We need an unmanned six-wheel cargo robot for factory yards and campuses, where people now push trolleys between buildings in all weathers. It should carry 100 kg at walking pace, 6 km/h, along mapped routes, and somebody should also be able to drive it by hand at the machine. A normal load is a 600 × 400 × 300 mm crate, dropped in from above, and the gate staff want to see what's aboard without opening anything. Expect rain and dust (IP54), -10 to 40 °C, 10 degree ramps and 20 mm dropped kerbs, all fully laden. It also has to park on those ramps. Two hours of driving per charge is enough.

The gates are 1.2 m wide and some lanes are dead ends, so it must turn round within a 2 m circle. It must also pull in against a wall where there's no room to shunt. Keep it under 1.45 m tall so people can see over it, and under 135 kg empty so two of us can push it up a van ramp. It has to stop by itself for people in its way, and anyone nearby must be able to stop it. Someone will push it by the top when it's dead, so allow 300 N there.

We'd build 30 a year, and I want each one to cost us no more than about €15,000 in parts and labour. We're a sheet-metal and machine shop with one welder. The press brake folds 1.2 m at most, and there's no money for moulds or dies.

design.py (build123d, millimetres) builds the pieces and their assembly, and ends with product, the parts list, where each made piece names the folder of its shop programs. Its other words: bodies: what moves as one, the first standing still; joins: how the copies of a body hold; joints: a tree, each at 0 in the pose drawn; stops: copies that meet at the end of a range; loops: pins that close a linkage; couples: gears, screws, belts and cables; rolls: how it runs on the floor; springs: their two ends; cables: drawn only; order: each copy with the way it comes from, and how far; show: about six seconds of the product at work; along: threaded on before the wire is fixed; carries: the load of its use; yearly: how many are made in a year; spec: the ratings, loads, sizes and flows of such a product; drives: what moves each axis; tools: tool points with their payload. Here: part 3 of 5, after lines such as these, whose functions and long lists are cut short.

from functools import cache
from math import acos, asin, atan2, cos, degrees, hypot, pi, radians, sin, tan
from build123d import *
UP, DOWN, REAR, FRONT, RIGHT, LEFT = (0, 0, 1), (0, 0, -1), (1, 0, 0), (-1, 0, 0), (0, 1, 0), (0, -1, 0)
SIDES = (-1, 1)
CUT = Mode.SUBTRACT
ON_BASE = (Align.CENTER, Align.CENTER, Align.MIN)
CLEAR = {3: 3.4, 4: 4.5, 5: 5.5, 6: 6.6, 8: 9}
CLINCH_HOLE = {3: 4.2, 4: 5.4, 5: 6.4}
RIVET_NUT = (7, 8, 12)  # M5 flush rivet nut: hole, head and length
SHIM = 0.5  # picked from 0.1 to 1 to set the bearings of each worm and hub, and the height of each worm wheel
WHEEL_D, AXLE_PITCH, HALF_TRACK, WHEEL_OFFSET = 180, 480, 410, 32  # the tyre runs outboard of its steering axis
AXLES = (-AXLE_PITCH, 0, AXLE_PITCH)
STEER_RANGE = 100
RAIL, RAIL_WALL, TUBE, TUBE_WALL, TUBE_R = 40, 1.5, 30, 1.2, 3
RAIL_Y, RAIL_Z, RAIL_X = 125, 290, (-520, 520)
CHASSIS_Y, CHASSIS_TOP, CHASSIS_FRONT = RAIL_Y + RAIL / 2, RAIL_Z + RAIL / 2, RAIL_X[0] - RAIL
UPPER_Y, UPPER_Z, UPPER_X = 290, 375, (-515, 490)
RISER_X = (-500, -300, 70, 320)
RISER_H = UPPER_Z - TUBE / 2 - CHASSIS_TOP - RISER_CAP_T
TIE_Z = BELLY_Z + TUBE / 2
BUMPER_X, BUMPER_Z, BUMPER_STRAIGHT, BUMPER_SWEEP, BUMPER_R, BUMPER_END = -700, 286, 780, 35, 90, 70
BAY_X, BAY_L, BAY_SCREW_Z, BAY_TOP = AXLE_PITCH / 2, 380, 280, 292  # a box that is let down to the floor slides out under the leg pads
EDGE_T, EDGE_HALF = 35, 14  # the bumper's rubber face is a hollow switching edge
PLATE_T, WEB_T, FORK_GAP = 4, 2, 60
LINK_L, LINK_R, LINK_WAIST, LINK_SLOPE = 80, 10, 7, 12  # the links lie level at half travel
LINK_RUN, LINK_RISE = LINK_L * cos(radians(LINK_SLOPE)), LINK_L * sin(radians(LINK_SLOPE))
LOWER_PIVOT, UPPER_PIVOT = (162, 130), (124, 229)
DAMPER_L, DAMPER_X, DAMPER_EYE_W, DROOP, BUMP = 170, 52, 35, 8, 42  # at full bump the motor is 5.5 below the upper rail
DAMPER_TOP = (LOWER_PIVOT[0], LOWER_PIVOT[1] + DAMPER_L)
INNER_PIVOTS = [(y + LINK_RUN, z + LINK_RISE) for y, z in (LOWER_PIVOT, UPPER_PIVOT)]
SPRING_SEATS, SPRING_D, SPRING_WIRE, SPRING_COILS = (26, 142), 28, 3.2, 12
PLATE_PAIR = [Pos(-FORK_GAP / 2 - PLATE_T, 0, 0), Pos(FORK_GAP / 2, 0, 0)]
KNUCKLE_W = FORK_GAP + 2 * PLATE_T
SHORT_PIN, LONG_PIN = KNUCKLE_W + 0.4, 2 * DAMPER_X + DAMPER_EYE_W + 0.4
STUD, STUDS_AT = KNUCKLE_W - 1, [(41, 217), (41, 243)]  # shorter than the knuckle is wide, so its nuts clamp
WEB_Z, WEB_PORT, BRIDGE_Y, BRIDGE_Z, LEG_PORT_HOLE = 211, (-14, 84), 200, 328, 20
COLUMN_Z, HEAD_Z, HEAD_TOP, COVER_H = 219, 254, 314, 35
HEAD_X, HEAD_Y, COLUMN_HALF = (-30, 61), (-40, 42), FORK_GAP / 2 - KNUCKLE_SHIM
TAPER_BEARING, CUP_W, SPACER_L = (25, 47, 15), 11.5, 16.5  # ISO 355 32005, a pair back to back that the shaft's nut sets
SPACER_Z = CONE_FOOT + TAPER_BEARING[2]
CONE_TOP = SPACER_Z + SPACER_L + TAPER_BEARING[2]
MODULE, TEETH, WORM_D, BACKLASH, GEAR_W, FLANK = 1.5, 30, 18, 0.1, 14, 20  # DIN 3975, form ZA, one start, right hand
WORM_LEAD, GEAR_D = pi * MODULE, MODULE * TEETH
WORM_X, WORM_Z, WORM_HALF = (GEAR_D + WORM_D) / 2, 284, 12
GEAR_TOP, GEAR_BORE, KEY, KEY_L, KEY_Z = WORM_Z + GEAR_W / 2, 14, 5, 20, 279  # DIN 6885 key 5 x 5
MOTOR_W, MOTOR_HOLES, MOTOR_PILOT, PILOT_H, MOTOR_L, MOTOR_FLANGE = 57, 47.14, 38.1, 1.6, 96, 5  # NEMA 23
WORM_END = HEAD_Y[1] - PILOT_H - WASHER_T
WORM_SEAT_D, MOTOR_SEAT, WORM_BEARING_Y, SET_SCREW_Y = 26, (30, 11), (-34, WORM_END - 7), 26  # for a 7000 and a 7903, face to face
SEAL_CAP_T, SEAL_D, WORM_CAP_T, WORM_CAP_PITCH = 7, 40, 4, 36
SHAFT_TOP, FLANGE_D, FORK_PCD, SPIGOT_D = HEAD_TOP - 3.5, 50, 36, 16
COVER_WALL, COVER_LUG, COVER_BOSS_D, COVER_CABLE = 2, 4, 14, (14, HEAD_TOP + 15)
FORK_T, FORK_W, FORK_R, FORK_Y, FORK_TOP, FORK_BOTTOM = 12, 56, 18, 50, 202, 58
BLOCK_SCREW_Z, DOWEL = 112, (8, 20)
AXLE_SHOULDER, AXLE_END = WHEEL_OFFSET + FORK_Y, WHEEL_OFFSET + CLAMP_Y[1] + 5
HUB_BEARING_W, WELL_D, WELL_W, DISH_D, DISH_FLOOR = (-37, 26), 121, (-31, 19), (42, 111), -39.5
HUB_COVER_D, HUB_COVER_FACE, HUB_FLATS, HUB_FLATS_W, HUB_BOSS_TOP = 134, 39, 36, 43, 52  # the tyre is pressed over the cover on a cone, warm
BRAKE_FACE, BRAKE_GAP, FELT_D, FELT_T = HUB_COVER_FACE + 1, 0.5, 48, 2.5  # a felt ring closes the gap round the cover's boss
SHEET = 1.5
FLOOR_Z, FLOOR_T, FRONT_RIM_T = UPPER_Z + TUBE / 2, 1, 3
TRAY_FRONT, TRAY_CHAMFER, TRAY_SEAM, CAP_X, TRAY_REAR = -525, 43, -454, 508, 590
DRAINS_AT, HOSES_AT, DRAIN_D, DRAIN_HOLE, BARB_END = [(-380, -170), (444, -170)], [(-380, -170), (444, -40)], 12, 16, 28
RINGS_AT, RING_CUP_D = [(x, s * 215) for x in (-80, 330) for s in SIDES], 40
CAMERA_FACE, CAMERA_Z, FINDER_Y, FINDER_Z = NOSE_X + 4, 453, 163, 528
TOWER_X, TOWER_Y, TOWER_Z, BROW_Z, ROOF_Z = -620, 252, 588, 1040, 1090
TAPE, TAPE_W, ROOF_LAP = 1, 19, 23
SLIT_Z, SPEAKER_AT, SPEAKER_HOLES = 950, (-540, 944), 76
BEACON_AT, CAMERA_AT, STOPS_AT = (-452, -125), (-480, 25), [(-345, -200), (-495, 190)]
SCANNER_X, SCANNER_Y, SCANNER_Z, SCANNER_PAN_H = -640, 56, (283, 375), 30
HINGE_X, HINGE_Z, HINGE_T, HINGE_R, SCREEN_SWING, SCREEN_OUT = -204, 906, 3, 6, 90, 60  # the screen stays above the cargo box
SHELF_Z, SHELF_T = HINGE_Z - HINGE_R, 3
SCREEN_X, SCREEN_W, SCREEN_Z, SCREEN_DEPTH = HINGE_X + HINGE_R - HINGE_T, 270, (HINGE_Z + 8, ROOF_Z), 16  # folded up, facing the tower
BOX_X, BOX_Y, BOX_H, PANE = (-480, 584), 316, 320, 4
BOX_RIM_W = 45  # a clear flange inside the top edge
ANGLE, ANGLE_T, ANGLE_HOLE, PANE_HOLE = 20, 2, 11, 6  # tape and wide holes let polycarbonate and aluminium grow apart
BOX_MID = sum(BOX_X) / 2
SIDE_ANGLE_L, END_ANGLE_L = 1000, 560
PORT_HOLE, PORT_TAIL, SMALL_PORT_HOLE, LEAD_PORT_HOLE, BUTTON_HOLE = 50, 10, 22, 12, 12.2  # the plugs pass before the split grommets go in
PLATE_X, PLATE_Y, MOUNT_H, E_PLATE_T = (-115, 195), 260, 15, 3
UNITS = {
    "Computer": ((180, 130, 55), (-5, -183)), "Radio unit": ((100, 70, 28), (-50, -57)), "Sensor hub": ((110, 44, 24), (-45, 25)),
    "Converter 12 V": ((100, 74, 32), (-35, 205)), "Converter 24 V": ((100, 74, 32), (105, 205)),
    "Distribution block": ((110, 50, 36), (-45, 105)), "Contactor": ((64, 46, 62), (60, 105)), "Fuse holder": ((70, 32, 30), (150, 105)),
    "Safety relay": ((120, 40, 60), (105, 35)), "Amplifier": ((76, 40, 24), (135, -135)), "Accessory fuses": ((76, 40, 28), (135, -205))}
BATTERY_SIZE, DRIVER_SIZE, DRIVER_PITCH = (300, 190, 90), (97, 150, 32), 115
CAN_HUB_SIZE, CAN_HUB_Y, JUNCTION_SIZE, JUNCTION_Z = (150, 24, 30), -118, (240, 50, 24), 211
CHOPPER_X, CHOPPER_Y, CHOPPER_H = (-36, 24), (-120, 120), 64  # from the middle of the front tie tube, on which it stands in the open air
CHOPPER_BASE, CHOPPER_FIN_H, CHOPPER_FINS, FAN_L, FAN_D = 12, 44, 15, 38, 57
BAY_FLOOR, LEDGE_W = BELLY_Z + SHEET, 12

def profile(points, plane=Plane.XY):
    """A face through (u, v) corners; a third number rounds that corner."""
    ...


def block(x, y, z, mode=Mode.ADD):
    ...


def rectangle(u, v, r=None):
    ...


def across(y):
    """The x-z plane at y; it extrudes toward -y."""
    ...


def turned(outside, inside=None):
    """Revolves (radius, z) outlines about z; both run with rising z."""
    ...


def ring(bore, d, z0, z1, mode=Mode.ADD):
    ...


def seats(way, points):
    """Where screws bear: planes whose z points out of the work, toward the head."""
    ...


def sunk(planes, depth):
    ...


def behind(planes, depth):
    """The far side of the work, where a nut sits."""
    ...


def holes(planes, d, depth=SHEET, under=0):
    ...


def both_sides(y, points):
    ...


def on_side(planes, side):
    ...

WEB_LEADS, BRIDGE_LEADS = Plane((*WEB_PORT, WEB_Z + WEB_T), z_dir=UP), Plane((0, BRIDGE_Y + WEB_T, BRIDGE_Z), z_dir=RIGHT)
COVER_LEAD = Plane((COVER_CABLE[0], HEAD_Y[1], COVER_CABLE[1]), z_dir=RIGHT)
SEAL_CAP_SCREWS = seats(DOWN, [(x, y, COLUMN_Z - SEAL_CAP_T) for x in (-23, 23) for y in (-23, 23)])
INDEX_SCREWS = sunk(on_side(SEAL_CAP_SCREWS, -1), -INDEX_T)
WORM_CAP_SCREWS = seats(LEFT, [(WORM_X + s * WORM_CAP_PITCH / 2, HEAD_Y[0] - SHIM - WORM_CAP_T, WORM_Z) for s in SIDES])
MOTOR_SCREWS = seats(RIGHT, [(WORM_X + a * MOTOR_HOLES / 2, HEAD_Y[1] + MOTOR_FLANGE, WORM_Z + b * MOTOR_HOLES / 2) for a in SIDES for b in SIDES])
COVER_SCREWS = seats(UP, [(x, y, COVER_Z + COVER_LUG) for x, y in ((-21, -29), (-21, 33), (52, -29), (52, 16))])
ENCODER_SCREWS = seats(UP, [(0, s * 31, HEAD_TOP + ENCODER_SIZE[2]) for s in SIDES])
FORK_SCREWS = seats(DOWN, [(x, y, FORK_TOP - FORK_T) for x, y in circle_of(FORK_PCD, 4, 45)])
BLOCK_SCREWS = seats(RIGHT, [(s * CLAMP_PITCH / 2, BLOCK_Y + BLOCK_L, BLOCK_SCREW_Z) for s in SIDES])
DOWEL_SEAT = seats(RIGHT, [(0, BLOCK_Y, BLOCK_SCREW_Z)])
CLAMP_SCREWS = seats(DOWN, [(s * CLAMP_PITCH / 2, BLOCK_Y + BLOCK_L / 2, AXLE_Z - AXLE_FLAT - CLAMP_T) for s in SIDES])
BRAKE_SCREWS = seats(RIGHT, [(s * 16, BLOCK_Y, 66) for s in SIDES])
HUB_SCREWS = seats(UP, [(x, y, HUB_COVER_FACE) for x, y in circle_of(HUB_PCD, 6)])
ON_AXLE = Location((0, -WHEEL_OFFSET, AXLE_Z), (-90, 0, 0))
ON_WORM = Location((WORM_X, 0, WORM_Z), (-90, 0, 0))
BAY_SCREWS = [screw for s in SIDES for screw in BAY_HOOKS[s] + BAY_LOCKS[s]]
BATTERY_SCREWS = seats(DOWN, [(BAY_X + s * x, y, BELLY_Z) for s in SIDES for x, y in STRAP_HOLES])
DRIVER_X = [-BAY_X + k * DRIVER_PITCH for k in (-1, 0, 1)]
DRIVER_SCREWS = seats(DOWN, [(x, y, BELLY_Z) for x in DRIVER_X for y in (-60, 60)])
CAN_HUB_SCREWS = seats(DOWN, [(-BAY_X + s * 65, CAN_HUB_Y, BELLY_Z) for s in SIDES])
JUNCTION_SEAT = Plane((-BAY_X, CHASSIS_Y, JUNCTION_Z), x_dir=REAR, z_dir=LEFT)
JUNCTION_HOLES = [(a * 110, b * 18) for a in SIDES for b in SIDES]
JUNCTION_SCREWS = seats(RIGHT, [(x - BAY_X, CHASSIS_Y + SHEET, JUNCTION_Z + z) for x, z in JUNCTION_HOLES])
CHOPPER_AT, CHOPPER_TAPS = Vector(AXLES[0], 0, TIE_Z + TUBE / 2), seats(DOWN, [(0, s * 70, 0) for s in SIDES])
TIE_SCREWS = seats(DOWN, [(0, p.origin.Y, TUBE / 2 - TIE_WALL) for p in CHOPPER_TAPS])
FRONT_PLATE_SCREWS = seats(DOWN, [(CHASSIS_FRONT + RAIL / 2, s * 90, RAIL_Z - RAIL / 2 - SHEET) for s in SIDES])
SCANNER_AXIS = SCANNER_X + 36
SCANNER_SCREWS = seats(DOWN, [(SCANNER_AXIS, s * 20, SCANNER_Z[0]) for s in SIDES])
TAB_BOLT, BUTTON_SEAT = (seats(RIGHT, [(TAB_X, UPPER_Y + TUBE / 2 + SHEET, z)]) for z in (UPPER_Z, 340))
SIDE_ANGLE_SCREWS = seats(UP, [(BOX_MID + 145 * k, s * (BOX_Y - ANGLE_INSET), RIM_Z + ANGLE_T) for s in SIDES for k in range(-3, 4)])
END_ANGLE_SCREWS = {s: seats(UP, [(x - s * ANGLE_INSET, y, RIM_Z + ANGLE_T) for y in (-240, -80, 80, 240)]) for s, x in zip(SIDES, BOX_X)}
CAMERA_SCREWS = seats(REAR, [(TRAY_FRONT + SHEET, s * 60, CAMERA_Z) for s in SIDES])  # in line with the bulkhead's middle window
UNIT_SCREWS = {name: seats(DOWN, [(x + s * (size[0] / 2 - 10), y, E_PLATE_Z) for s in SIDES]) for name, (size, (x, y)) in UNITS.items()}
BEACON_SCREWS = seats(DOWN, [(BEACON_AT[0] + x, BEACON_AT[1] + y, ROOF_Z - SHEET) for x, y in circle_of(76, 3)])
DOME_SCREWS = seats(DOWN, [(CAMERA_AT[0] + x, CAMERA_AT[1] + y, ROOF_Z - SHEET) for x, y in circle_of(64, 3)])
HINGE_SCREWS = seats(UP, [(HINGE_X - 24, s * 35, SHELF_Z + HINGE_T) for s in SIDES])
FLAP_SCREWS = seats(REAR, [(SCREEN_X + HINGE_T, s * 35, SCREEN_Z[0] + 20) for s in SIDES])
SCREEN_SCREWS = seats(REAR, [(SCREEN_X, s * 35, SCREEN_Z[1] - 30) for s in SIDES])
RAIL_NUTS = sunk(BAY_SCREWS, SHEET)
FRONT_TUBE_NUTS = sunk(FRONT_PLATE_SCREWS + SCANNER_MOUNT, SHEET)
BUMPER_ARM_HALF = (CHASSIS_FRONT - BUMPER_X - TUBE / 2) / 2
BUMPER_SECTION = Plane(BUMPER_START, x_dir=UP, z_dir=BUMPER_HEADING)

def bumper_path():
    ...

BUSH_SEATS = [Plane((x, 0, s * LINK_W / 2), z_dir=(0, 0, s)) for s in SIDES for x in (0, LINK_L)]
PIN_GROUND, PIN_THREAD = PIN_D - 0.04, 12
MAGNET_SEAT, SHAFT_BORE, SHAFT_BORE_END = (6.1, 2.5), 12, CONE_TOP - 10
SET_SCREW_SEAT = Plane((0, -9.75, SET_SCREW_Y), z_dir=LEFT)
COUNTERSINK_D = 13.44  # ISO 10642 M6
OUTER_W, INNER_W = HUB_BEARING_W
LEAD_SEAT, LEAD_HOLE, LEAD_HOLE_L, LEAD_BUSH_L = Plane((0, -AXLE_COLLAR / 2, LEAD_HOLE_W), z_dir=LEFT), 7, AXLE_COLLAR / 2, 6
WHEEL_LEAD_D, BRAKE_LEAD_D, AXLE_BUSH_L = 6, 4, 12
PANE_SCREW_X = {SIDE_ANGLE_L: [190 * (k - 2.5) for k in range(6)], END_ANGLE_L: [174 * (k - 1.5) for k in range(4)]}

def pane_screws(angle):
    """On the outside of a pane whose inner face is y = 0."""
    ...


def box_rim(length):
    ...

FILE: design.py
@cache
def make_side_rim():
    return box_rim(BOX_X[1] - BOX_X[0] - 2 * PANE)


@cache
def make_end_rim():
    return box_rim(2 * (BOX_Y - PANE - BOX_RIM_W))


SIDE_ANGLE_HOLES = seats(UP, [(p.origin.X - BOX_MID, ANGLE_HOLE, ANGLE_T) for p in on_side(SIDE_ANGLE_SCREWS, 1)])
END_ANGLE_HOLES = seats(UP, [(p.origin.Y, ANGLE_HOLE, ANGLE_T) for p in END_ANGLE_SCREWS[1]])


def box_angle(length, screws):
    with BuildPart() as part:
        extrude(profile([(0, 0), (ANGLE, 0), (ANGLE, ANGLE_T), (ANGLE_T, ANGLE_T), (ANGLE_T, ANGLE), (0, ANGLE)], Plane.YZ), length / 2, both=True)
        holes(screws, CLEAR[4], ANGLE_T)
        holes(pane_screws(length), CLINCH_HOLE[4], ANGLE_T, under=PANE)
    return part.part


@cache
def make_side_angle():
    return box_angle(SIDE_ANGLE_L, SIDE_ANGLE_HOLES)


@cache
def make_end_angle():
    return box_angle(END_ANGLE_L, END_ANGLE_HOLES)


@cache
def make_tape(length):
    with BuildPart() as part:
        Box(length, TAPE, TAPE_W, align=(Align.CENTER, Align.MIN, Align.MIN))
        if length in PANE_SCREW_X:
            holes(pane_screws(length), CLEAR[4], TAPE, under=PANE)
    return part.part


# ---------------------------------------------------------------- bought fittings

def cased(size, taps, fins=0):
    """An electronic unit on z = 0, with a ledge of sockets along each side."""
    length, width, height = size
    with BuildPart() as part:
        extrude(profile(rectangle((-length / 2, length / 2), (-width / 2, width / 2), 4)), height)
        if fins:
            with Locations((0, 0, height)):
                with GridLocations(length / (fins + 1), 0, fins, 1):
                    Box(length / (fins + 1) / 2, width, 10, mode=CUT)
        for s in SIDES:
            block((8 - length / 2, length / 2 - 8), (s * width / 2, s * (width / 2 + LEDGE_W)), (height / 2 - 7, height / 2 + 5))
        holes(taps, 4, 10)
    return part.part


UNIT_TAPS = {name: seats(DOWN, [(p.origin.X - UNITS[name][1][0], 0, 0) for p in screws]) for name, screws in UNIT_SCREWS.items()}
BATTERY_POSTS = [(-60, -30), (-60, 30), (-90, 0)]  # plus, minus, charge
PLUS_POST, POST_FUSE_H = seats(UP, [(*BATTERY_POSTS[0], BATTERY_SIZE[2] + 6)]), 18
DRIVER_TAPS = seats(DOWN, [(0, p.origin.Y, 0) for p in DRIVER_SCREWS[:2]])


@cache
def make_unit(name):
    return cased(UNITS[name][0], UNIT_TAPS[name], fins=7 if name.startswith(("Computer", "Converter")) else 0)


@cache
def make_battery():
    with BuildPart() as part:
        Box(*BATTERY_SIZE, align=ON_BASE)
        fillet(part.edges(), 4)
        with Locations(*[(*post, BATTERY_SIZE[2]) for post in BATTERY_POSTS]):
            Cylinder(9, 12)
        holes(PLUS_POST, 8, 10)
    return part.part


@cache
def make_post_fuse():
    with BuildPart() as part:
        turned([(4, -8), (4, 0), (11, 0), (11, POST_FUSE_H)])
    return part.part


@cache
def make_wheel_driver():
    return cased(DRIVER_SIZE, DRIVER_TAPS, fins=7)


CAN_HUB_TAPS = seats(DOWN, [(p.origin.X + BAY_X, 0, 0) for p in CAN_HUB_SCREWS])
JUNCTION_TAPS = seats(DOWN, [(x, y, 0) for x, y in JUNCTION_HOLES])


@cache
def make_can_hub():
    return cased(CAN_HUB_SIZE, CAN_HUB_TAPS)


@cache
def make_brake_junction():
    return cased(JUNCTION_SIZE, JUNCTION_TAPS)


@cache
def make_brake_chopper():
    """The resistor lies in the base of a finned tunnel, and a guarded fan blows through it from left to right: 0.18 K/W."""
    width, inlet = CHOPPER_X[1] - CHOPPER_X[0], Plane((sum(CHOPPER_X) / 2, CHOPPER_Y[0], CHOPPER_H / 2), x_dir=REAR, z_dir=RIGHT)
    pitch = (width - 2) / CHOPPER_FINS
    with BuildPart() as part:
        block(CHOPPER_X, CHOPPER_Y, (0, CHOPPER_H))
        with BuildSketch(inlet.offset(FAN_L)):
            with Locations((0, (CHOPPER_H - CHOPPER_FIN_H) / 2 - CHOPPER_BASE)):
                with GridLocations(pitch, 0, CHOPPER_FINS, 1):
                    Rectangle(pitch - 1, CHOPPER_FIN_H)
        extrude(amount=CHOPPER_Y[1] - CHOPPER_Y[0] - FAN_L, mode=CUT)
        with BuildSketch(inlet):
            Circle(FAN_D / 2)
            Circle(FAN_D / 4, mode=CUT)
            with PolarLocations(0, 4, angular_range=180):
                Rectangle(FAN_D + 2, 2, mode=CUT)
        extrude(amount=FAN_L, mode=CUT)
        with BuildSketch(inlet):
            Circle(3 * FAN_D / 8 + 1)
            Circle(3 * FAN_D / 8 - 1, mode=CUT)
        extrude(amount=2)
        holes(CHOPPER_TAPS, 5, 10)
    return part.part


@cache
def make_rubber_mount():
    with BuildPart() as part:
        turned([(2.5, -6), (2.5, 0), (10, 0), (10, MOUNT_H)], [(0, -6), (0, MOUNT_H - 9), (2.5, MOUNT_H - 9), (2.5, MOUNT_H)])
    return part.part


GROMMETS = {  # hole, panel, and length behind the panel
    **{f"{port} port grommet": (PORT_HOLE, FLOOR_T, PORT_TAIL) for port in ("Front", "Middle", "Rear")}, "Nose grommet": (PORT_HOLE, SHEET, 2),
    "Knuckle grommet": (LEG_PORT_HOLE, WEB_T, 2), "Bridge grommet": (LEG_PORT_HOLE, WEB_T, 2), "Cover grommet": (LEAD_PORT_HOLE, COVER_WALL, 1.5),
    "Scanner grommet": (SMALL_PORT_HOLE, SHEET, 1.5), "Liner grommet": (SMALL_PORT_HOLE, SHEET, 1.5)}


def grommet(hole, wall, tail, leads):
    r, barb = hole / 2, min(hole / 14, 1)
    with BuildPart() as part:
        turned([(r + barb, -wall - tail), (r + barb, -wall), (r + 0.1, -wall), (r + 0.1, 0), (r + 1, 0), (r + 1, 1.5)])
        for x, y, d in leads:
            holes(seats(UP, [(x, y, 1.5)]), d, wall + tail + 1.5)
    return part.part


@cache
def make_grommet(name):
    """It seals and grips each cable in a hole of its own."""
    return grommet(*GROMMETS[name], leads_through(Plane(places[name][0]), GROMMETS[name][0]))


@cache
def make_drain_grommet():
    return grommet(DRAIN_HOLE, FLOOR_T, 1.5, [(0, 0, DRAIN_D)])


@cache
def make_deck_drain():
    """A hose on its barb leads rain from the cargo deck out under the floor."""
    r = DRAIN_D / 2 - 1.5
    with BuildPart() as part:
        turned([(r, -BARB_END), (r, -12), (11, -12), (11, 0), (15, 0), (13, 0.5)], [(r - 1, -BARB_END), (r - 1, 0.5)])
    return part.part


@cache
def make_deck_ring():
    """A sealed cup with its ring folded down, to lift the hatch and to lash the load; the ring's pivot is left out."""
    r = RING_CUP_D / 2
    with BuildPart() as part:
        turned([(r, -12), (r, 0), (r + 6, 0), (r + 4, 1)], [(0, -12), (0, -11), (r - 3, -11), (r - 3, 1)])
        with Locations((0, 0, -2)):
            Torus(r - 7, 2)
        block((r - 10, r - 2), (-4, 4), (-11, 0.5))
    return part.part


@cache
def make_antenna():
    return panel_fitting(14, [(40, 0), (39, 12, 8), (0, 15)])


@cache
def make_tube_plug(size, wall):  # its ribs are drawn smooth
    with BuildPart() as part:
        with BuildSketch():
            RectangleRounded(size, size, TUBE_R)
        extrude(amount=2)
        with BuildSketch():
            RectangleRounded(size - 2 * wall + 0.08, size - 2 * wall + 0.08, TUBE_R - wall + 0.04)
            Rectangle(size - 2 * wall - 4, size - 2 * wall - 4, mode=CUT)
        extrude(amount=-10)
    return part.part


@cache
def make_push_button():
    with BuildPart() as part:
        turned([(6, -14), (6, 0), (8, 0), (7, 2), (4.5, 2), (4.5, 4)])
    return part.part


PANEL_THREAD = [{"male": True, "d": 22, "pitch": 1, "from": [0, 0, 0], "to": [0, 0, -12]}]


def panel_fitting(depth, face):
    """A fitting for a 22 mm hole: its face stands on z = 0."""
    with BuildPart() as part:
        revolve(profile([(0, -depth), (9.5, -depth), (9.5, -12), (11, -12), (11, 0), *face], Plane.XZ), Axis.Z)
    return part.part


@cache
def make_sonar():
    return panel_fitting(20, [(16, 0), (15, 2.5), (12, 2.5), (11, 1), (0, 1)])


@cache
def make_stop_button():
    return panel_fitting(50, [(15, 0), (15, 10), (10, 10), (10, 20), (25, 20, 2), (25, 33, 7), (0, 35)])


@cache
def make_joystick():
    return panel_fitting(30, [(20, 0), (20, 5), (10, 12), (10, 24), (26, 26, 3), (26, 38, 3), (8, 40), (8, 48), (14, 48, 2), (14, 58, 4), (6, 58), (6, 60), (0, 60)])


@cache
def make_power_lamp():
    return panel_fitting(30, [(14.5, 0), (14.5, 8, 5), (0, 9)])


@cache
def make_charging_socket():
    return panel_fitting(30, [(20, 0), (20, 4), (17, 4), (17, 14, 3), (0, 14)])


@cache
def make_isolator():
    with BuildPart() as part:
        add(panel_fitting(45, [(24, 0), (22, 10), (0, 10)]))
        block((-20, 20), (-4, 4), (10, 24))
    return part.part


@cache
def make_panel_nut():
    with BuildPart() as part:
        with BuildSketch():
            RegularPolygon(13.5, 6, major_radius=False)
            Circle(11, mode=CUT)
        extrude(amount=5)
    return part.part


@cache
def make_beacon_base():
    x, y = BEACON_AT
    with BuildPart() as part:
        with Locations((x, y, ROOF_Z)):
            Cone(54, 57, 64, align=ON_BASE)
        holes(BEACON_SCREWS, 5, 12, under=SHEET)
    return part.part


@cache
def make_beacon_lens():
    ribs = [(59 - (z - 18) / 53 + proud, z + dz) for z in range(30, 111, 16) for proud, dz in ((0, -1.5), (0.6, 0), (0, 1.5))]
    with BuildPart() as part:
        revolve(profile([(56, 0), (60, 0), (60, 16), (59, 18), *ribs, (57, 124, 10), (0, 127), (0, 124), (54, 121, 7)], Plane.XZ), Axis.Z)
    return part.part


DOME_TILT = Location((*CAMERA_AT, ROOF_Z + 56), (0, 16, 0))


@cache
def make_dome_camera():
    with BuildPart() as part:
        with Locations((*CAMERA_AT, ROOF_Z)):
            Cone(48, 44, 36, align=ON_BASE)
        body = [(0, -34), (50, -34, 30), (84, -14, 18), (72, 16), (74, 16), (74, 21), (48, 26), (38, 48, 22), (0, 50)]
        with Locations(DOME_TILT):
            add(Solid.revolve(profile(body, Plane.XZ), 360, Axis.Z))
        add(make_dome_window(), mode=CUT)
        add(make_dome_lens(), mode=CUT)
        holes(DOME_SCREWS, 4, 10, under=SHEET)
    return part.part


@cache
def make_dome_window():
    x, y = CAMERA_AT
    with BuildPart() as part:
        extrude(profile(rectangle((x - 68, x - 32), (y - 34, y + 34), 10), Plane.XY.offset(ROOF_Z)), 34)
    return part.part


@cache
def make_dome_lens():
    with BuildPart() as part:
        with Locations(DOME_TILT * Location((-10, -28, 35), (55, -15, 0))):
            Cylinder(15, 16)
    return part.part


@cache
def make_work_light():
    """Six LEDs in a finned body; the origin is the screw in its foot."""
    with BuildPart() as part:
        extrude(profile([(-48, 6), (14, 6, 30), (14, 84, 30), (-48, 84)], across(48)), 96)
        with Locations(*[(14, 0, z) for z in (25, 35, 45, 55, 65)]):
            Box(20, 96, 4, mode=CUT)
        for y in (-48, 54):
            extrude(profile([(-56, 2, 5), (16, 2, 32), (16, 88, 32), (-56, 88, 5), (-50, 66), (-50, 24)], across(y)), 6)
        block((-14, 12), (-16, 16), (0, 20))
        block((-48, -42), (-44, 44), (18, 72), CUT)
        with Locations(*seats(FRONT, [(-48, s * 22, z) for s in SIDES for z in (12, 78)])):  # the bezel's screws
            Cylinder(3, 2, align=ON_BASE)
        holes(both_sides(54, [(x, z) for x in (-40, -18) for z in (10, 80)]), 7, 3)  # the end caps' screws
        for s in SIDES:
            extrude(profile([(-46, 26), (-6, 26, 16), (-6, 64, 16), (-46, 64)], across(s * 54)), 1.5, both=True, mode=CUT)
            with Locations(*[(8, s * 54, z) for z in (33, 41, 49, 57)]):
                Box(18, 4, 2, mode=CUT)
        holes(seats(DOWN, [(0, 0, 0)]), 6, 12)
    return part.part


@cache
def make_light_reflector():
    with BuildPart() as part:
        block((-44, -42), (-38, 38), (43.5, 46.5))
        with Locations(*seats(FRONT, [(-42, y, z) for y in (-27, 0, 27) for z in (32.5, 57.5)])):
            Cylinder(12, 5, align=ON_BASE)
            with Locations((0, 0, 1)):
                Cone(3, 11, 4, align=ON_BASE, mode=CUT)
    return part.part


@cache
def make_scanner():
    low = SCANNER_Z[0] + SHEET
    with BuildPart() as part:
        extrude(profile(rectangle((SCANNER_AXIS - 28, SCANNER_AXIS + 28), (-28, 28), 5), Plane.XY.offset(low)), 26)
        with Locations((SCANNER_AXIS, 0, low + 26)):
            Cone(28, 26, 46, align=ON_BASE)
        holes(SCANNER_SCREWS, 4, 10, under=SHEET)
    return part.part


@cache
def make_depth_camera():
    with BuildPart() as part:
        extrude(profile(rectangle((-140, 140), (CAMERA_Z - 18, CAMERA_Z + 18), 10), Plane.YZ.offset(CAMERA_FACE)), TRAY_FRONT - CAMERA_FACE)
        extrude(profile(rectangle((-68, 68), (CAMERA_Z - 11, CAMERA_Z + 11), 7), Plane.YZ.offset(CAMERA_FACE)), 1.5, mode=CUT)
        holes(seats(FRONT, [(CAMERA_FACE, y, CAMERA_Z) for y in (-48, -16, 16, 48)]), 14, 3)
        holes(CAMERA_SCREWS, 4, 10, under=SHEET)
    return part.part


FINDER_TAPS = seats(FRONT, [(0, 32, dz) for dz in (-17, 17)])


@cache
def make_range_finder():
    with BuildPart() as part:
        extrude(profile(rectangle((-14, 39), (-24, 24), 3), Plane.YZ), 16)
        holes(seats(FRONT, [(0, 0, dz) for dz in (-9, 9)]), 13, 2)
        holes(FINDER_TAPS, 3, 8)
    return part.part


@cache
def make_light_bar():
    with BuildPart() as part:
        block((TOWER_X + SHEET, TOWER_X + 14), (-220, 220), (SLIT_Z - 12, SLIT_Z + 12))
    return part.part


SPEAKER_TAPS = seats(UP, [(a * SPEAKER_HOLES / 2, b * SPEAKER_HOLES / 2, 0) for a in SIDES for b in SIDES])

@cache
def make_speaker():
    with BuildPart() as part:
        extrude(profile(rectangle((-44, 44), (-44, 44), 6)), -7)
        turned([(24, -40), (24, -24), (41, -7)])
        with Locations((0, 0, -14)):
            Cone(14, 40, 14, align=ON_BASE, mode=CUT)
        holes(SPEAKER_TAPS, 4, 7)
    return part.part


@cache
def make_hinge_leaf():
    plate = (SHELF_Z, SHELF_Z + HINGE_T)
    with BuildPart() as part:
        block((HINGE_X - 34, HINGE_X - HINGE_R - 0.5), (-50, 50), plate)
        for s in SIDES:
            block((HINGE_X - 10, HINGE_X), (s * 25.2, s * 50), plate)
            with Locations((HINGE_X, s * 37.6, HINGE_Z)):
                Cylinder(HINGE_R, 24.8, rotation=(90, 0, 0))
        with Locations((HINGE_X, 0, HINGE_Z)):
            Cylinder(3, 60, rotation=(90, 0, 0))
        holes(HINGE_SCREWS, CLEAR[4], HINGE_T)
    return part.part


@cache
def make_hinge_flap():
    plate = (SCREEN_X, SCREEN_X + HINGE_T)
    with BuildPart() as part:
        block(plate, (-50, 50), (HINGE_Z + HINGE_R + 0.5, HINGE_Z + 38))
        block(plate, (-25, 25), (HINGE_Z, HINGE_Z + 10))
        with Locations((HINGE_X, 0, HINGE_Z)):
            Cylinder(HINGE_R, 50, rotation=(90, 0, 0))
            Cylinder(3, 50, rotation=(90, 0, 0), mode=CUT)
        holes(FLAP_SCREWS, CLEAR[4], HINGE_T)
    return part.part


SCREEN_TAPS = sunk(FLAP_SCREWS, HINGE_T + SHEET) + sunk(SCREEN_SCREWS, SHEET)


@cache
def make_screen():
    half = SCREEN_W / 2 - 5
    with BuildPart() as part:
        extrude(profile(rectangle((-half, half), (SCREEN_Z[0] + 5, SCREEN_Z[1] - 5), 4), Plane.YZ.offset(SCREEN_X - SHEET)), 3 - SCREEN_DEPTH)
        holes(SCREEN_TAPS, 4, 9)
    return part.part


@cache
def make_safety_edge():
    """It follows the bumper round both swept ends, across the track of the tyres."""
    back, face = -TUBE / 2, -TUBE / 2 - EDGE_T
    with BuildPart() as part:
        sweep(profile([(-EDGE_HALF, back), (EDGE_HALF, back), (EDGE_HALF, face, 5), (-EDGE_HALF, face, 5)], BUMPER_SECTION), bumper_path())
    return part.part


# ---------------------------------------------------------------- standard parts

SCREW_HEADS = {  # head diameter, head height, key
    "ISO4762": {4: (7, 4, 3), 5: (8.5, 5, 4), 6: (10, 6, 5)},
    "ISO7380": {3: (5.7, 1.65, 2), 4: (7.6, 2.2, 2.5), 5: (9.5, 2.75, 3), 6: (10.5, 3.3, 4)},
    "ISO10642": {6: (COUNTERSINK_D, 3.72, 4)}, "ISO4026": {4: (4, 4, 2)}}
SCREWS = {
    "Button screw M3x6": "ISO7380 M3x6", "Button screw M3x8": "ISO7380 M3x8", "Button screw M4x8": "ISO7380 M4x8", "Button screw M4x12": "ISO7380 M4x12",
    "Button screw M4x16": "ISO7380 M4x16", "Button screw M4x20": "ISO7380 M4x20",
    "Button screw M5x10": "ISO7380 M5x10", "Button screw M5x12": "ISO7380 M5x12", "Button screw M5x16": "ISO7380 M5x16",
    "Button screw M6x12": "ISO7380 M6x12", "Cap screw M4x12": "ISO4762 M4x12", "Cap screw M5x14": "ISO4762 M5x14", "Cap screw M6x20": "ISO4762 M6x20",
    "Cap screw M6x35": "ISO4762 M6x35", "Sunk screw M6x20": "ISO10642 M6x20", "Set screw M4x6": "ISO4026 M4x6"}


@cache
def make_screw(name):
    standard, size = SCREWS[name].split(" M")
    d, length = map(int, size.split("x"))
    across_head, high, key = SCREW_HEADS[standard][d]
    r, rim = d / 2, across_head / 2
    head = {"ISO4762": [(r, 0), (rim, 0), (rim, 0.9 * high), (rim - 0.1 * high, high)], "ISO7380": [(r, 0), (rim, 0), (rim, 0.15 * high), (0.9 * rim, 0.4 * high), (0.4 * rim, high)],
            "ISO10642": [(r, -high), (rim, 0)], "ISO4026": [(r, 0)]}[standard]
    with BuildPart() as part:
        turned([(r - 0.4, -length), (r, 0.4 - length), *head])
        with BuildSketch(Plane.XY.offset(head[-1][1])):
            RegularPolygon(key / 2, 6, major_radius=False)
        extrude(amount=-0.55 * high, mode=CUT)
    return part.part


@cache
def make_nut(d, flats, high, collar=0):
    with BuildPart() as part:
        with BuildSketch():
            RegularPolygon(flats / 2, 6, major_radius=False)
        extrude(amount=high)
        Cylinder(0.45 * flats, high + collar, align=ON_BASE)
        Hole(d / 2)
    return part.part


@cache
def make_clinch_nut(d, outside):
    with BuildPart() as part:
        turned([(CLINCH_HOLE[d] / 2, -0.9), (CLINCH_HOLE[d] / 2, 0), (outside / 2, 0), (outside / 2, 2)], [(d / 2, -0.9), (d / 2, 2)])
    return part.part


@cache
def make_rivet_nut():  # the bulge that setting raises behind the wall is left out
    r, head, length = RIVET_NUT[0] / 2, RIVET_NUT[1] / 2, RIVET_NUT[2]
    with BuildPart() as part:
        turned([(r, -length), (r, r - head), (head, 0)], [(2.5, -length), (2.5, -5), (2.7, -5), (2.7, 0)])
    return part.part


@cache
def make_ring(bore, d, width):
    """A bearing ring, shim, washer, sleeve, standoff or magnet."""
    with BuildPart() as part:
        ring(bore, d, 0, width)
    return part.part


@cache
def make_race(bore, d, width, balls):
    """A ring of a deep-groove bearing. Its row of balls is drawn as one bead on the inner ring."""
    with BuildPart() as part:
        ring(bore, d, 0, width)
        with Locations((0, 0, width / 2)):
            Torus((d if balls else bore - 0.1) / 2 + 1, 2 if balls else 2.05, mode=Mode.ADD if balls else CUT)
    return part.part


@cache
def make_lip_seal(shaft, d, width):
    """As sold: the lip is 0.6 under the shaft and the jacket 0.2 over the bore."""
    r = shaft / 2
    with BuildPart() as part:
        turned([(d / 2 + 0.1, 0), (d / 2 + 0.1, width)], [(r + 0.5, 0), (r + 0.5, width / 2 - 1), (r - 0.3, width / 2), (r + 0.5, width / 2 + 1), (r + 0.5, width)])
    return part.part


@cache
def make_dowel():
    r, length = DOWEL[0] / 2, DOWEL[1]
    with BuildPart() as part:
        turned([(r - 0.8, 0), (r, 0.8), (r, length - 0.8), (r - 0.8, length)])
    return part.part


# ---------------------------------------------------------------- copies, bodies and the order of assembly

# Screws in tapped holes go in with medium threadlocker, and the steering gear is packed with grease.
# Caps, motor flanges, hub covers, the tower's feet, the edges of its front, brow and roof, and the tray's seams and slots are bedded in sealant, which is not drawn
places, bodies, joins, order = {}, {"frame": []}, [], []
joints, loops, couples, springs, stops, drives, wheels = [], [], [], [], [], [], []
rear_cheeks = {}
HERE = Location()
HALF_TURN = Location((0, 0, 0), (0, 0, 180))


def fit(piece, spots=(HERE,), body="frame", at=HERE):
    """Places copies of a piece, and gives their names."""
    names = []
    for spot in spots:
        places.setdefault(piece, []).append(at * (spot.location if isinstance(spot, Plane) else spot))
        names.append(f"{piece}-{len(places[piece])}")
    bodies.setdefault(body, []).extend(names)
    return names


def point(at, xyz):
    return [round(v, 4) for v in (at * Location(xyz)).position]


def way(at, xyz):
    return [round(v, 6) for v in (at * Location(xyz)).position - at.position]


def put(copies, direction=None, travel=40, at=HERE):
    return [{"put": copies, "from": way(at, direction), "travel": travel} if direction else {"put": copies}]


def aside(name, steps, direction, travel, at=HERE):
    """Builds a group on the bench, and brings it in."""
    return [{"group": name, "steps": steps}, *put(["@" + name], direction, travel, at)]


def join(copies, to, how):
    joins.extend([a, b, how] for a in copies for b in to)
    return copies


def drive_in(piece, planes, travel=20, body="frame", at=HERE, into=None, how="press"):
    """Fits a copy on each seat, each along its own axis."""
    runs = {}
    for plane, name in zip(planes, fit(piece, planes, body, at)):
        runs.setdefault(tuple(round(v, 6) for v in plane.z_dir), []).append(name)
        if into:
            join([name], into, how)
    return [step for direction, names in runs.items() for step in put(names, direction, travel, at)]


def clinch(d, screws, depth, sheet, travel=4, at=HERE):
    return drive_in(f"Clinch nut M{d}", behind(screws, depth), travel, at=at, into=sheet)


def blanked(screws, sheet):
    return clinch(4, screws, SHEET, sheet) + drive_in("Button screw M4x8", screws)


def button(planes):
    return drive_in("Push button", planes) + drive_in("Thin nut M12", behind(planes, SHEET))


def panel_mount(piece, planes, depth):
    return drive_in(piece, planes, depth + 2) + drive_in("Panel nut", behind(planes, SHEET), depth)


def leg_place(x, side):
    return Location((x, side * HALF_TRACK, 0), (0, 0, 90 + side * 90))


def build_frame():
    rails = fit("Chassis rail", [HERE, HALF_TURN])
    cross = join(fit("Chassis cross tube", [Pos(x, 0, RAIL_Z) for x in AXLES]), rails, "weld")
    front = join(fit("Front tube"), rails, "weld")
    steps = put(rails[:1]) + put(cross, UP, 50) + put(rails[1:], RIGHT) + put(front, FRONT)
    bridges = []
    for x in AXLES:
        pads = []
        for side, rail in zip(SIDES, rails):
            at = leg_place(x, side)
            pad = join(fit("Leg pad", at=at), [rail], "weld")
            cheeks = join(fit("Cheek", PLATE_PAIR, at=at), pad, "weld")
            bridge = join(fit("Cable bridge", at=at), cheeks, "weld")
            steps += put(pad, LEFT, 40, at) + put(cheeks, LEFT, 40, at) + put(bridge, UP)
            bridges.append((bridge, at))
            rear_cheeks[x, side] = cheeks[1:]
            pads += pad
        steps += put(join(fit("Tie tube", [Pos(x, 0, TIE_Z)]), pads, "weld"), DOWN, 100)
    arms = join(fit("Bumper arm", [Pos(CHASSIS_FRONT - BUMPER_ARM_HALF, s * RAIL_Y, BUMPER_Z) for s in SIDES]), front, "weld")
    bumper = join(fit("Bumper", [Pos(BUMPER_X, 0, BUMPER_Z)]), arms, "weld")
    steps += put(arms, FRONT) + put(bumper, FRONT, 80)
    upper = fit("Upper cross tube", [Pos(x, 0, UPPER_Z) for x in (*RISER_X, UPPER_X[1] - TUBE / 2)])
    risers, caps = [], []
    for x, top in zip(RISER_X, upper):
        for s, rail in zip(SIDES, rails):
            risers += join(fit("Riser", [Pos(x, s * RAIL_Y, CHASSIS_TOP)]), [rail], "weld")
            caps += join(fit("Riser cap", [Pos(x, s * RAIL_Y, CHASSIS_TOP + RISER_H)]), [risers[-1], top], "weld")
    left, right = join(fit("Upper rail left"), upper[:-1], "weld"), join(fit("Upper rail right"), upper[:-1], "weld")
    steps += put(risers, UP) + put(caps, UP) + put(upper[:-1], UP) + put(left, LEFT) + put(right, RIGHT) + put(join(upper[-1:], left + right, "weld"), UP)
    for member, nuts in ((rails[:1], on_side(RAIL_NUTS, -1)), (rails[1:], on_side(RAIL_NUTS, 1)), (front, FRONT_TUBE_NUTS), (right, sunk(TAB_BOLT, SHEET))):
        steps += drive_in("Rivet nut M5", nuts, into=member, how="crimp")
    ends = [("Rail plug", member, Plane(at, x_dir=UP, z_dir=out)) for s, rail in zip(SIDES, rails)
            for member, at, out in (([rail], (RAIL_X[1], s * RAIL_Y, RAIL_Z), REAR), (front, (CHASSIS_FRONT + RAIL / 2, s * CHASSIS_Y, RAIL_Z), (0, s, 0)))]
    for s, rail in zip(SIDES, (left, right)):
        ends += [("Tube plug", rail, Plane((x, s * UPPER_Y, UPPER_Z), x_dir=UP, z_dir=out)) for x, out in zip(UPPER_X, (FRONT, REAR))]
    for plug, member, end in ends:
        steps += drive_in(plug, [end], 14, into=member)
    for bridge, at in bridges:
        steps += drive_in("Bridge grommet", [BRIDGE_LEADS], 10, at=at, into=bridge)
    return steps + put(join(fit("Safety edge", [Pos(BUMPER_X, 0, BUMPER_Z)]), bumper, "glue"), FRONT)


def build_bays():
    battery = put(fit("Battery box")) + put(fit("Battery", [Pos(BAY_X, 0, BAY_FLOOR)]), UP, 140)
    for s in SIDES:
        strap = fit("Battery strap", [Location((BAY_X, 0, BAY_FLOOR), (0, 0, 90 - s * 90))])
        battery += aside(f"strap {strap[0][-1]}", put(strap) + clinch(5, [p for p in BATTERY_SCREWS if (p.origin.X - BAY_X) * s > 0], 2 * SHEET, strap), UP, 140)
    battery += drive_in("Button screw M5x10", BATTERY_SCREWS) + drive_in("Post fuse", PLUS_POST, at=Pos(BAY_X, 0, BAY_FLOOR))
    driver = put(fit("Driver box")) + put(fit("Wheel driver", [Pos(x, 0, BAY_FLOOR) for x in DRIVER_X]), UP, 140) + drive_in("Button screw M4x8", DRIVER_SCREWS)
    driver += put(fit("CAN hub", [Pos(-BAY_X, CAN_HUB_Y, BAY_FLOOR)]) + fit("Brake junction", [JUNCTION_SEAT]), UP, 140) + drive_in("Button screw M4x8", CAN_HUB_SCREWS + JUNCTION_SCREWS)
    steps = aside("battery box", battery, DOWN, 200) + aside("driver box", driver, DOWN, 200) + drive_in("Button screw M5x16", BAY_SCREWS)
    steps += put(fit("Brake chopper", [Pos(CHOPPER_AT)]), FRONT, 120) + drive_in("Button screw M5x10", TIE_SCREWS, 45, at=Pos(AXLES[0], 0, TIE_Z))
    steps += put(fit("Front plate"), FRONT, 60) + drive_in("Button screw M5x16", FRONT_PLATE_SCREWS)
    tab = put(fit("Switch tab")) + button(BUTTON_SEAT)
    return steps + aside("switch tab", tab, RIGHT, 40) + drive_in("Button screw M5x16", TAB_BOLT)


def bearing(size, spot, inner, outer, at):
    return fit(f"Bearing {size} inner", [spot], inner, at) + fit(f"Bearing {size} outer", [spot], outer, at)


def build_wheel(leg, at):
    fork, wheel = f"{leg} fork", f"{leg} wheel"
    axle = fit("Axle", body=fork, at=at)
    stator = join(fit("Hub stator", body=fork, at=at), axle, "press")
    outer, inner = (bearing(size, Pos(0, 0, w), fork, wheel, at) for size, w in zip((6003, 6904), HUB_BEARING_W))
    bush = join(fit("Lead grommet", sunk([LEAD_SEAT], LEAD_BUSH_L), fork, at), axle, "press")
    core = put(axle) + put(bush, LEFT, 10, at) + put(stator + fit("Hall board", body=fork, at=at), DOWN, 60, at)
    core += put(join(fit("Axle grommet", [Pos(0, 0, AXLE_END - AXLE_BUSH_L)], fork, at), axle, "press"), UP, 15, at)
    shell, cover = fit("Hub shell", body=wheel, at=at), fit("Hub cover", body=wheel, at=at)
    magnets, tyre = join(fit("Magnet ring", body=wheel, at=at), shell, "glue"), join(fit("Tyre", body=wheel, at=at), shell, "press")
    seal = join(fit("Axle seal", [Pos(0, 0, HUB_BOSS_TOP - 7)], wheel, at), cover, "press")
    for rings, housing in ((outer, shell), (inner, cover)):
        join(rings[1:], housing, "press")
    steps = put(shell) + put(outer, UP, 80, at) + put(magnets, UP, 60, at) + aside(f"{leg} stator", core, UP, 80, at)
    steps += put(fit("Hub shim", [Pos(0, 0, INNER_W - SHIM)], fork, at), UP, 100, at)
    steps += aside(f"{leg} hub cover", put(cover) + put(inner, DOWN, 15, at) + put(seal, UP, 15, at), UP, 100, at)
    steps += drive_in("Button screw M4x12", HUB_SCREWS, 20, wheel, at) + put(tyre, UP, 80, at)
    disc, can = fit("Brake disc", body=wheel, at=at), fit("Brake body", body=fork, at=at)
    steps += put(disc + can + join(fit("Brake felt", [Pos(0, 0, BRAKE_FACE)], fork, at), can, "glue"), UP, 85, at)
    joints.append({"name": f"{leg} drive", "type": "hinge", "on": fork, "moves": wheel, "at": point(at, (0, 0, 0)), "axis": way(at, DOWN if "right" in leg else UP)})
    drives.append({"joint": f"{leg} drive", "by": stator + magnets, "rated": 6.5, "peak": 15, "speed": 1060, "brake": True})
    wheels.append([f"{leg} drive", tyre[0]])
    return steps


def build_head(leg, at, turn, heading):
    """Gives the steps, and the plate that the outer pins are pressed into."""
    knuckle, fork, rotor = f"{leg} knuckle", f"{leg} fork", f"{leg} worm"
    head, shaft, cap = fit("Leg head", body=knuckle, at=at), fit("Steering shaft", body=fork, at=turn), fit("Seal cap", body=knuckle, at=at)
    seal = join(fit("Steering seal", [Pos(0, 0, COLUMN_Z - SEAL_CAP_T)], knuckle, at), cap, "press")
    lower, upper = (fit("Taper cone", [spot], fork, at) + fit("Taper cup", [spot], knuckle, at) for spot in (Location((0, 0, SPACER_Z), (180, 0, 0)), Pos(0, 0, SPACER_Z + SPACER_L)))
    steps = put(shaft) + aside(f"{leg} seal cap", put(cap) + put(seal, UP, 15), UP, 125) + put(lower, UP, 115)
    steps += put(fit("Bearing spacer", [Pos(0, 0, SPACER_Z)], knuckle, at), UP, 100) + put(upper, UP, 75)
    steps += put(fit("Key", [Pos(GEAR_BORE / 2 - 3, 0, KEY_Z)], fork, turn), REAR, 10, turn) + put(head, UP, 120) + put(fit("Index tab", body=knuckle, at=at), LEFT, 30, at)
    steps += drive_in("Button screw M4x16", INDEX_SCREWS + on_side(SEAL_CAP_SCREWS, 1), 40, knuckle, at)
    steps += put(fit("Wheel shim", [Pos(0, 0, CONE_TOP)], fork, turn), UP, 60)
    gear = fit("Worm wheel", [Pos(0, 0, WORM_Z)], fork, turn)
    steps += put(gear, UP, 60) + put(fit("Lock nut M12", [Pos(0, 0, GEAR_TOP)], fork, turn), UP, 30)
    steps += put(join(fit("Encoder magnet", [Pos(0, 0, SHAFT_TOP - MAGNET_SEAT[1])], fork, turn), shaft, "glue"), UP, 10)  # magnetised across; the shaft is not magnetic
    line = at * ON_WORM
    worm = fit("Worm", body=rotor, at=line)
    steps.append({**put(worm, UP, 100, line)[0], "lead": WORM_LEAD, "at": point(line, (0, 0, 0))})
    for size, y, direction in zip((7000, 7903), WORM_BEARING_Y, (DOWN, UP)):
        rings = bearing(size, Pos(0, 0, y), rotor, knuckle, line)
        join(rings[:1], worm, "press")
        steps += put(rings, direction, 20, line)
    steps += put(fit("Support washer", [Pos(0, 0, WORM_END)], knuckle, line), UP, 15, line)
    steps += put(fit("Worm shim", [Pos(0, 0, HEAD_Y[0])], knuckle, line), DOWN, 15, line)
    steps += put(fit("Worm cap", [Pos(0, 0, HEAD_Y[0] - SHIM)], knuckle, line), DOWN, 15, line) + drive_in("Cap screw M4x12", WORM_CAP_SCREWS, 20, knuckle, at)
    motor = fit("Steering motor", [Pos(0, 0, HEAD_Y[1])], knuckle, line) + fit("Steering rotor", [Pos(0, 0, HEAD_Y[1])], rotor, line)
    steps += put(motor, UP, 30, line) + drive_in("Cap screw M5x14", MOTOR_SCREWS, MOTOR_L + 12, knuckle, at) + drive_in("Set screw M4x6", sunk([SET_SCREW_SEAT], 0.25), 35, rotor, line)
    steps += put(fit("Encoder board", [Pos(0, 0, HEAD_TOP)], knuckle, at), UP, 10) + drive_in("Button screw M3x8", ENCODER_SCREWS, 15, knuckle, at)
    cover = put(fit("Head cover", body=knuckle, at=at)) + drive_in("Cover grommet", [COVER_LEAD], 10, knuckle, at)
    steps += put(fit("Head gasket", body=knuckle, at=at), UP, 15) + aside(f"{leg} cover", cover, UP, 15) + drive_in("Cap screw M4x12", COVER_SCREWS, COVER_H + 14, knuckle, at)
    plates = fit("Knuckle plate", PLATE_PAIR, knuckle, at)
    web = join(fit("Knuckle web", body=knuckle, at=at), plates, "weld")
    channel = put(plates[:1]) + put(web, REAR, 20, at) + put(plates[1:], REAR, 20, at) + drive_in("Knuckle grommet", [WEB_LEADS], 10, knuckle, at, web)
    steps += aside(f"{leg} channel", channel, RIGHT, 40, at)
    steps += put(fit("Knuckle shim", [Pos(-FORK_GAP / 2, 0, 0), Pos(COLUMN_HALF, 0, 0)], knuckle, at), DOWN, 55)
    for stud in STUDS_AT:
        steps += pinned("Knuckle stud", STUD, stud, knuckle, at) + nutted(STUD, stud, knuckle, at)
    arm = fit("Fork", body=fork, at=turn)
    steps += put(arm, DOWN, 20) + drive_in("Sunk screw M6x20", FORK_SCREWS, 25, fork, turn) + drive_in("Dowel", sunk(DOWEL_SEAT, FORK_T - 0.5), 20, fork, turn, into=arm)
    steps += aside(f"{leg} hub wheel", build_wheel(leg, turn * ON_AXLE), LEFT, 140, turn) + drive_in("Button screw M4x20", BRAKE_SCREWS, 25, fork, turn)
    steps += put(fit("Axle block", body=fork, at=turn), RIGHT, 30, turn) + drive_in("Cap screw M6x35", BLOCK_SCREWS, 40, fork, turn)
    steps += put(fit("Clamp plate", body=fork, at=turn), REAR, 55, turn) + drive_in("Cap screw M6x20", CLAMP_SCREWS, 25, fork, turn)
    # The controller keeps the steering range by the absolute encoder; there is no stop.
    joints.append({"name": f"{leg} steer", "type": "hinge", "on": knuckle, "moves": fork, "at": point(at, (0, 0, COLUMN_Z)), "axis": UP, "range": [-STEER_RANGE - heading, STEER_RANGE - heading]})
    joints.append({"name": f"{leg} worm", "type": "hinge", "on": knuckle, "moves": rotor, "at": point(line, (0, 0, 0)), "axis": way(line, UP)})
    couples.append({"follows": f"{leg} worm", "drive": f"{leg} steer", "ratio": -TEETH, "between": worm + gear})
    drives.append({"joint": f"{leg} steer", "by": motor, "rated": 15, "peak": 18, "speed": 60})  # 1.7 N m running, 2.2 at rest, 30:1 at 31% with friction 0.17
    return steps, plates[1:]


def pinned(piece, grip, pivot, body, at, plate=()):
    return put(join(fit(piece, [Plane((0, *pivot), z_dir=REAR)], body, at), plate, "press"), REAR, (grip + KNUCKLE_W) / 2 + PIN_THREAD + 2, at)


def nutted(grip, pivot, body, at):
    """A pivot's nuts are run up to its shoulders; a stud's take 12 N m."""
    return drive_in("Lock nut M8", [Plane((s * max(grip, KNUCKLE_W) / 2, *pivot), z_dir=(s, 0, 0)) for s in SIDES], 20, body, at)


def link_angle(lift):
    return LINK_SLOPE + degrees(asin((lift - LINK_RISE) / LINK_L))


def build_leg(leg, x, side, heading):
    at = leg_place(x, side)
    knuckle, top, rod = f"{leg} knuckle", f"{leg} damper", f"{leg} damper rod"
    hinge = lambda name, on, moves, pivot: {"name": f"{leg} {name}", "type": "hinge", "on": on, "moves": moves, "at": point(at, (0, *pivot)), "axis": way(at, FRONT)}
    steps = []
    for level, pivot, inner in zip(("lower link", "upper link"), (LOWER_PIVOT, UPPER_PIVOT), INNER_PIVOTS):
        link_place = at * Plane((0, *pivot), x_dir=(0, LINK_RUN, LINK_RISE), z_dir=REAR).location
        link = fit("Link", body=f"{leg} {level}", at=link_place)
        bushes = drive_in("Link bush", BUSH_SEATS, 20, f"{leg} {level}", link_place, link)
        steps += aside(f"{leg} {level}", put(link) + bushes, LEFT, 120, at)
        steps += pinned("Short pin", SHORT_PIN, inner, "frame", at, rear_cheeks[x, side]) + nutted(SHORT_PIN, inner, "frame", at)
    swing = [link_angle(-DROOP), link_angle(BUMP)]
    joints.append({**hinge("lift", "frame", f"{leg} lower link", INNER_PIVOTS[0]), "range": swing})
    joints.append(hinge("upper link", "frame", f"{leg} upper link", INNER_PIVOTS[1]))
    joints.append(hinge("knuckle", f"{leg} lower link", knuckle, LOWER_PIVOT))
    joints.append(hinge("damper", "frame", top, DAMPER_TOP))
    joints.append({"name": f"{leg} stroke", "type": "slide", "on": top, "moves": rod, "at": point(at, (0, *LOWER_PIVOT)), "axis": UP, "range": [-DROOP, BUMP]})
    loops.append({"between": [f"{leg} upper link", knuckle], "at": point(at, (0, *UPPER_PIVOT)), "axis": way(at, FRONT)})
    loops.append({"between": [rod, knuckle], "at": point(at, (0, *LOWER_PIVOT)), "axis": way(at, FRONT)})
    head, plate = build_head(leg, at, at * Rot(0, 0, heading), heading)
    steps += aside(f"{leg} leg", head, LEFT, 120, at) + pinned("Short pin", SHORT_PIN, UPPER_PIVOT, knuckle, at, plate) + nutted(SHORT_PIN, UPPER_PIVOT, knuckle, at)
    steps += pinned("Long pin", LONG_PIN, DAMPER_TOP, "frame", at, rear_cheeks[x, side]) + pinned("Long pin", LONG_PIN, LOWER_PIVOT, knuckle, at, plate)
    for s in SIDES:
        stand = at * Pos(s * DAMPER_X, *LOWER_PIVOT)
        damper = fit("Damper body", body=top, at=stand) + fit("Damper rod", body=rod, at=stand) + fit("Damper spring", body=top, at=stand)
        springs.append({"copy": damper[2], "from": [top, point(stand, (0, 0, SPRING_SEATS[1]))], "to": [rod, point(stand, (0, 0, SPRING_SEATS[0]))]})
        steps += put(damper, (s, 0, 0), 50, at)
    stops.extend({"joint": f"{leg} lift", "at": end, "between": damper[:2]} for end in swing)
    return steps + nutted(LONG_PIN, DAMPER_TOP, "frame", at) + nutted(LONG_PIN, LOWER_PIVOT, knuckle, at)
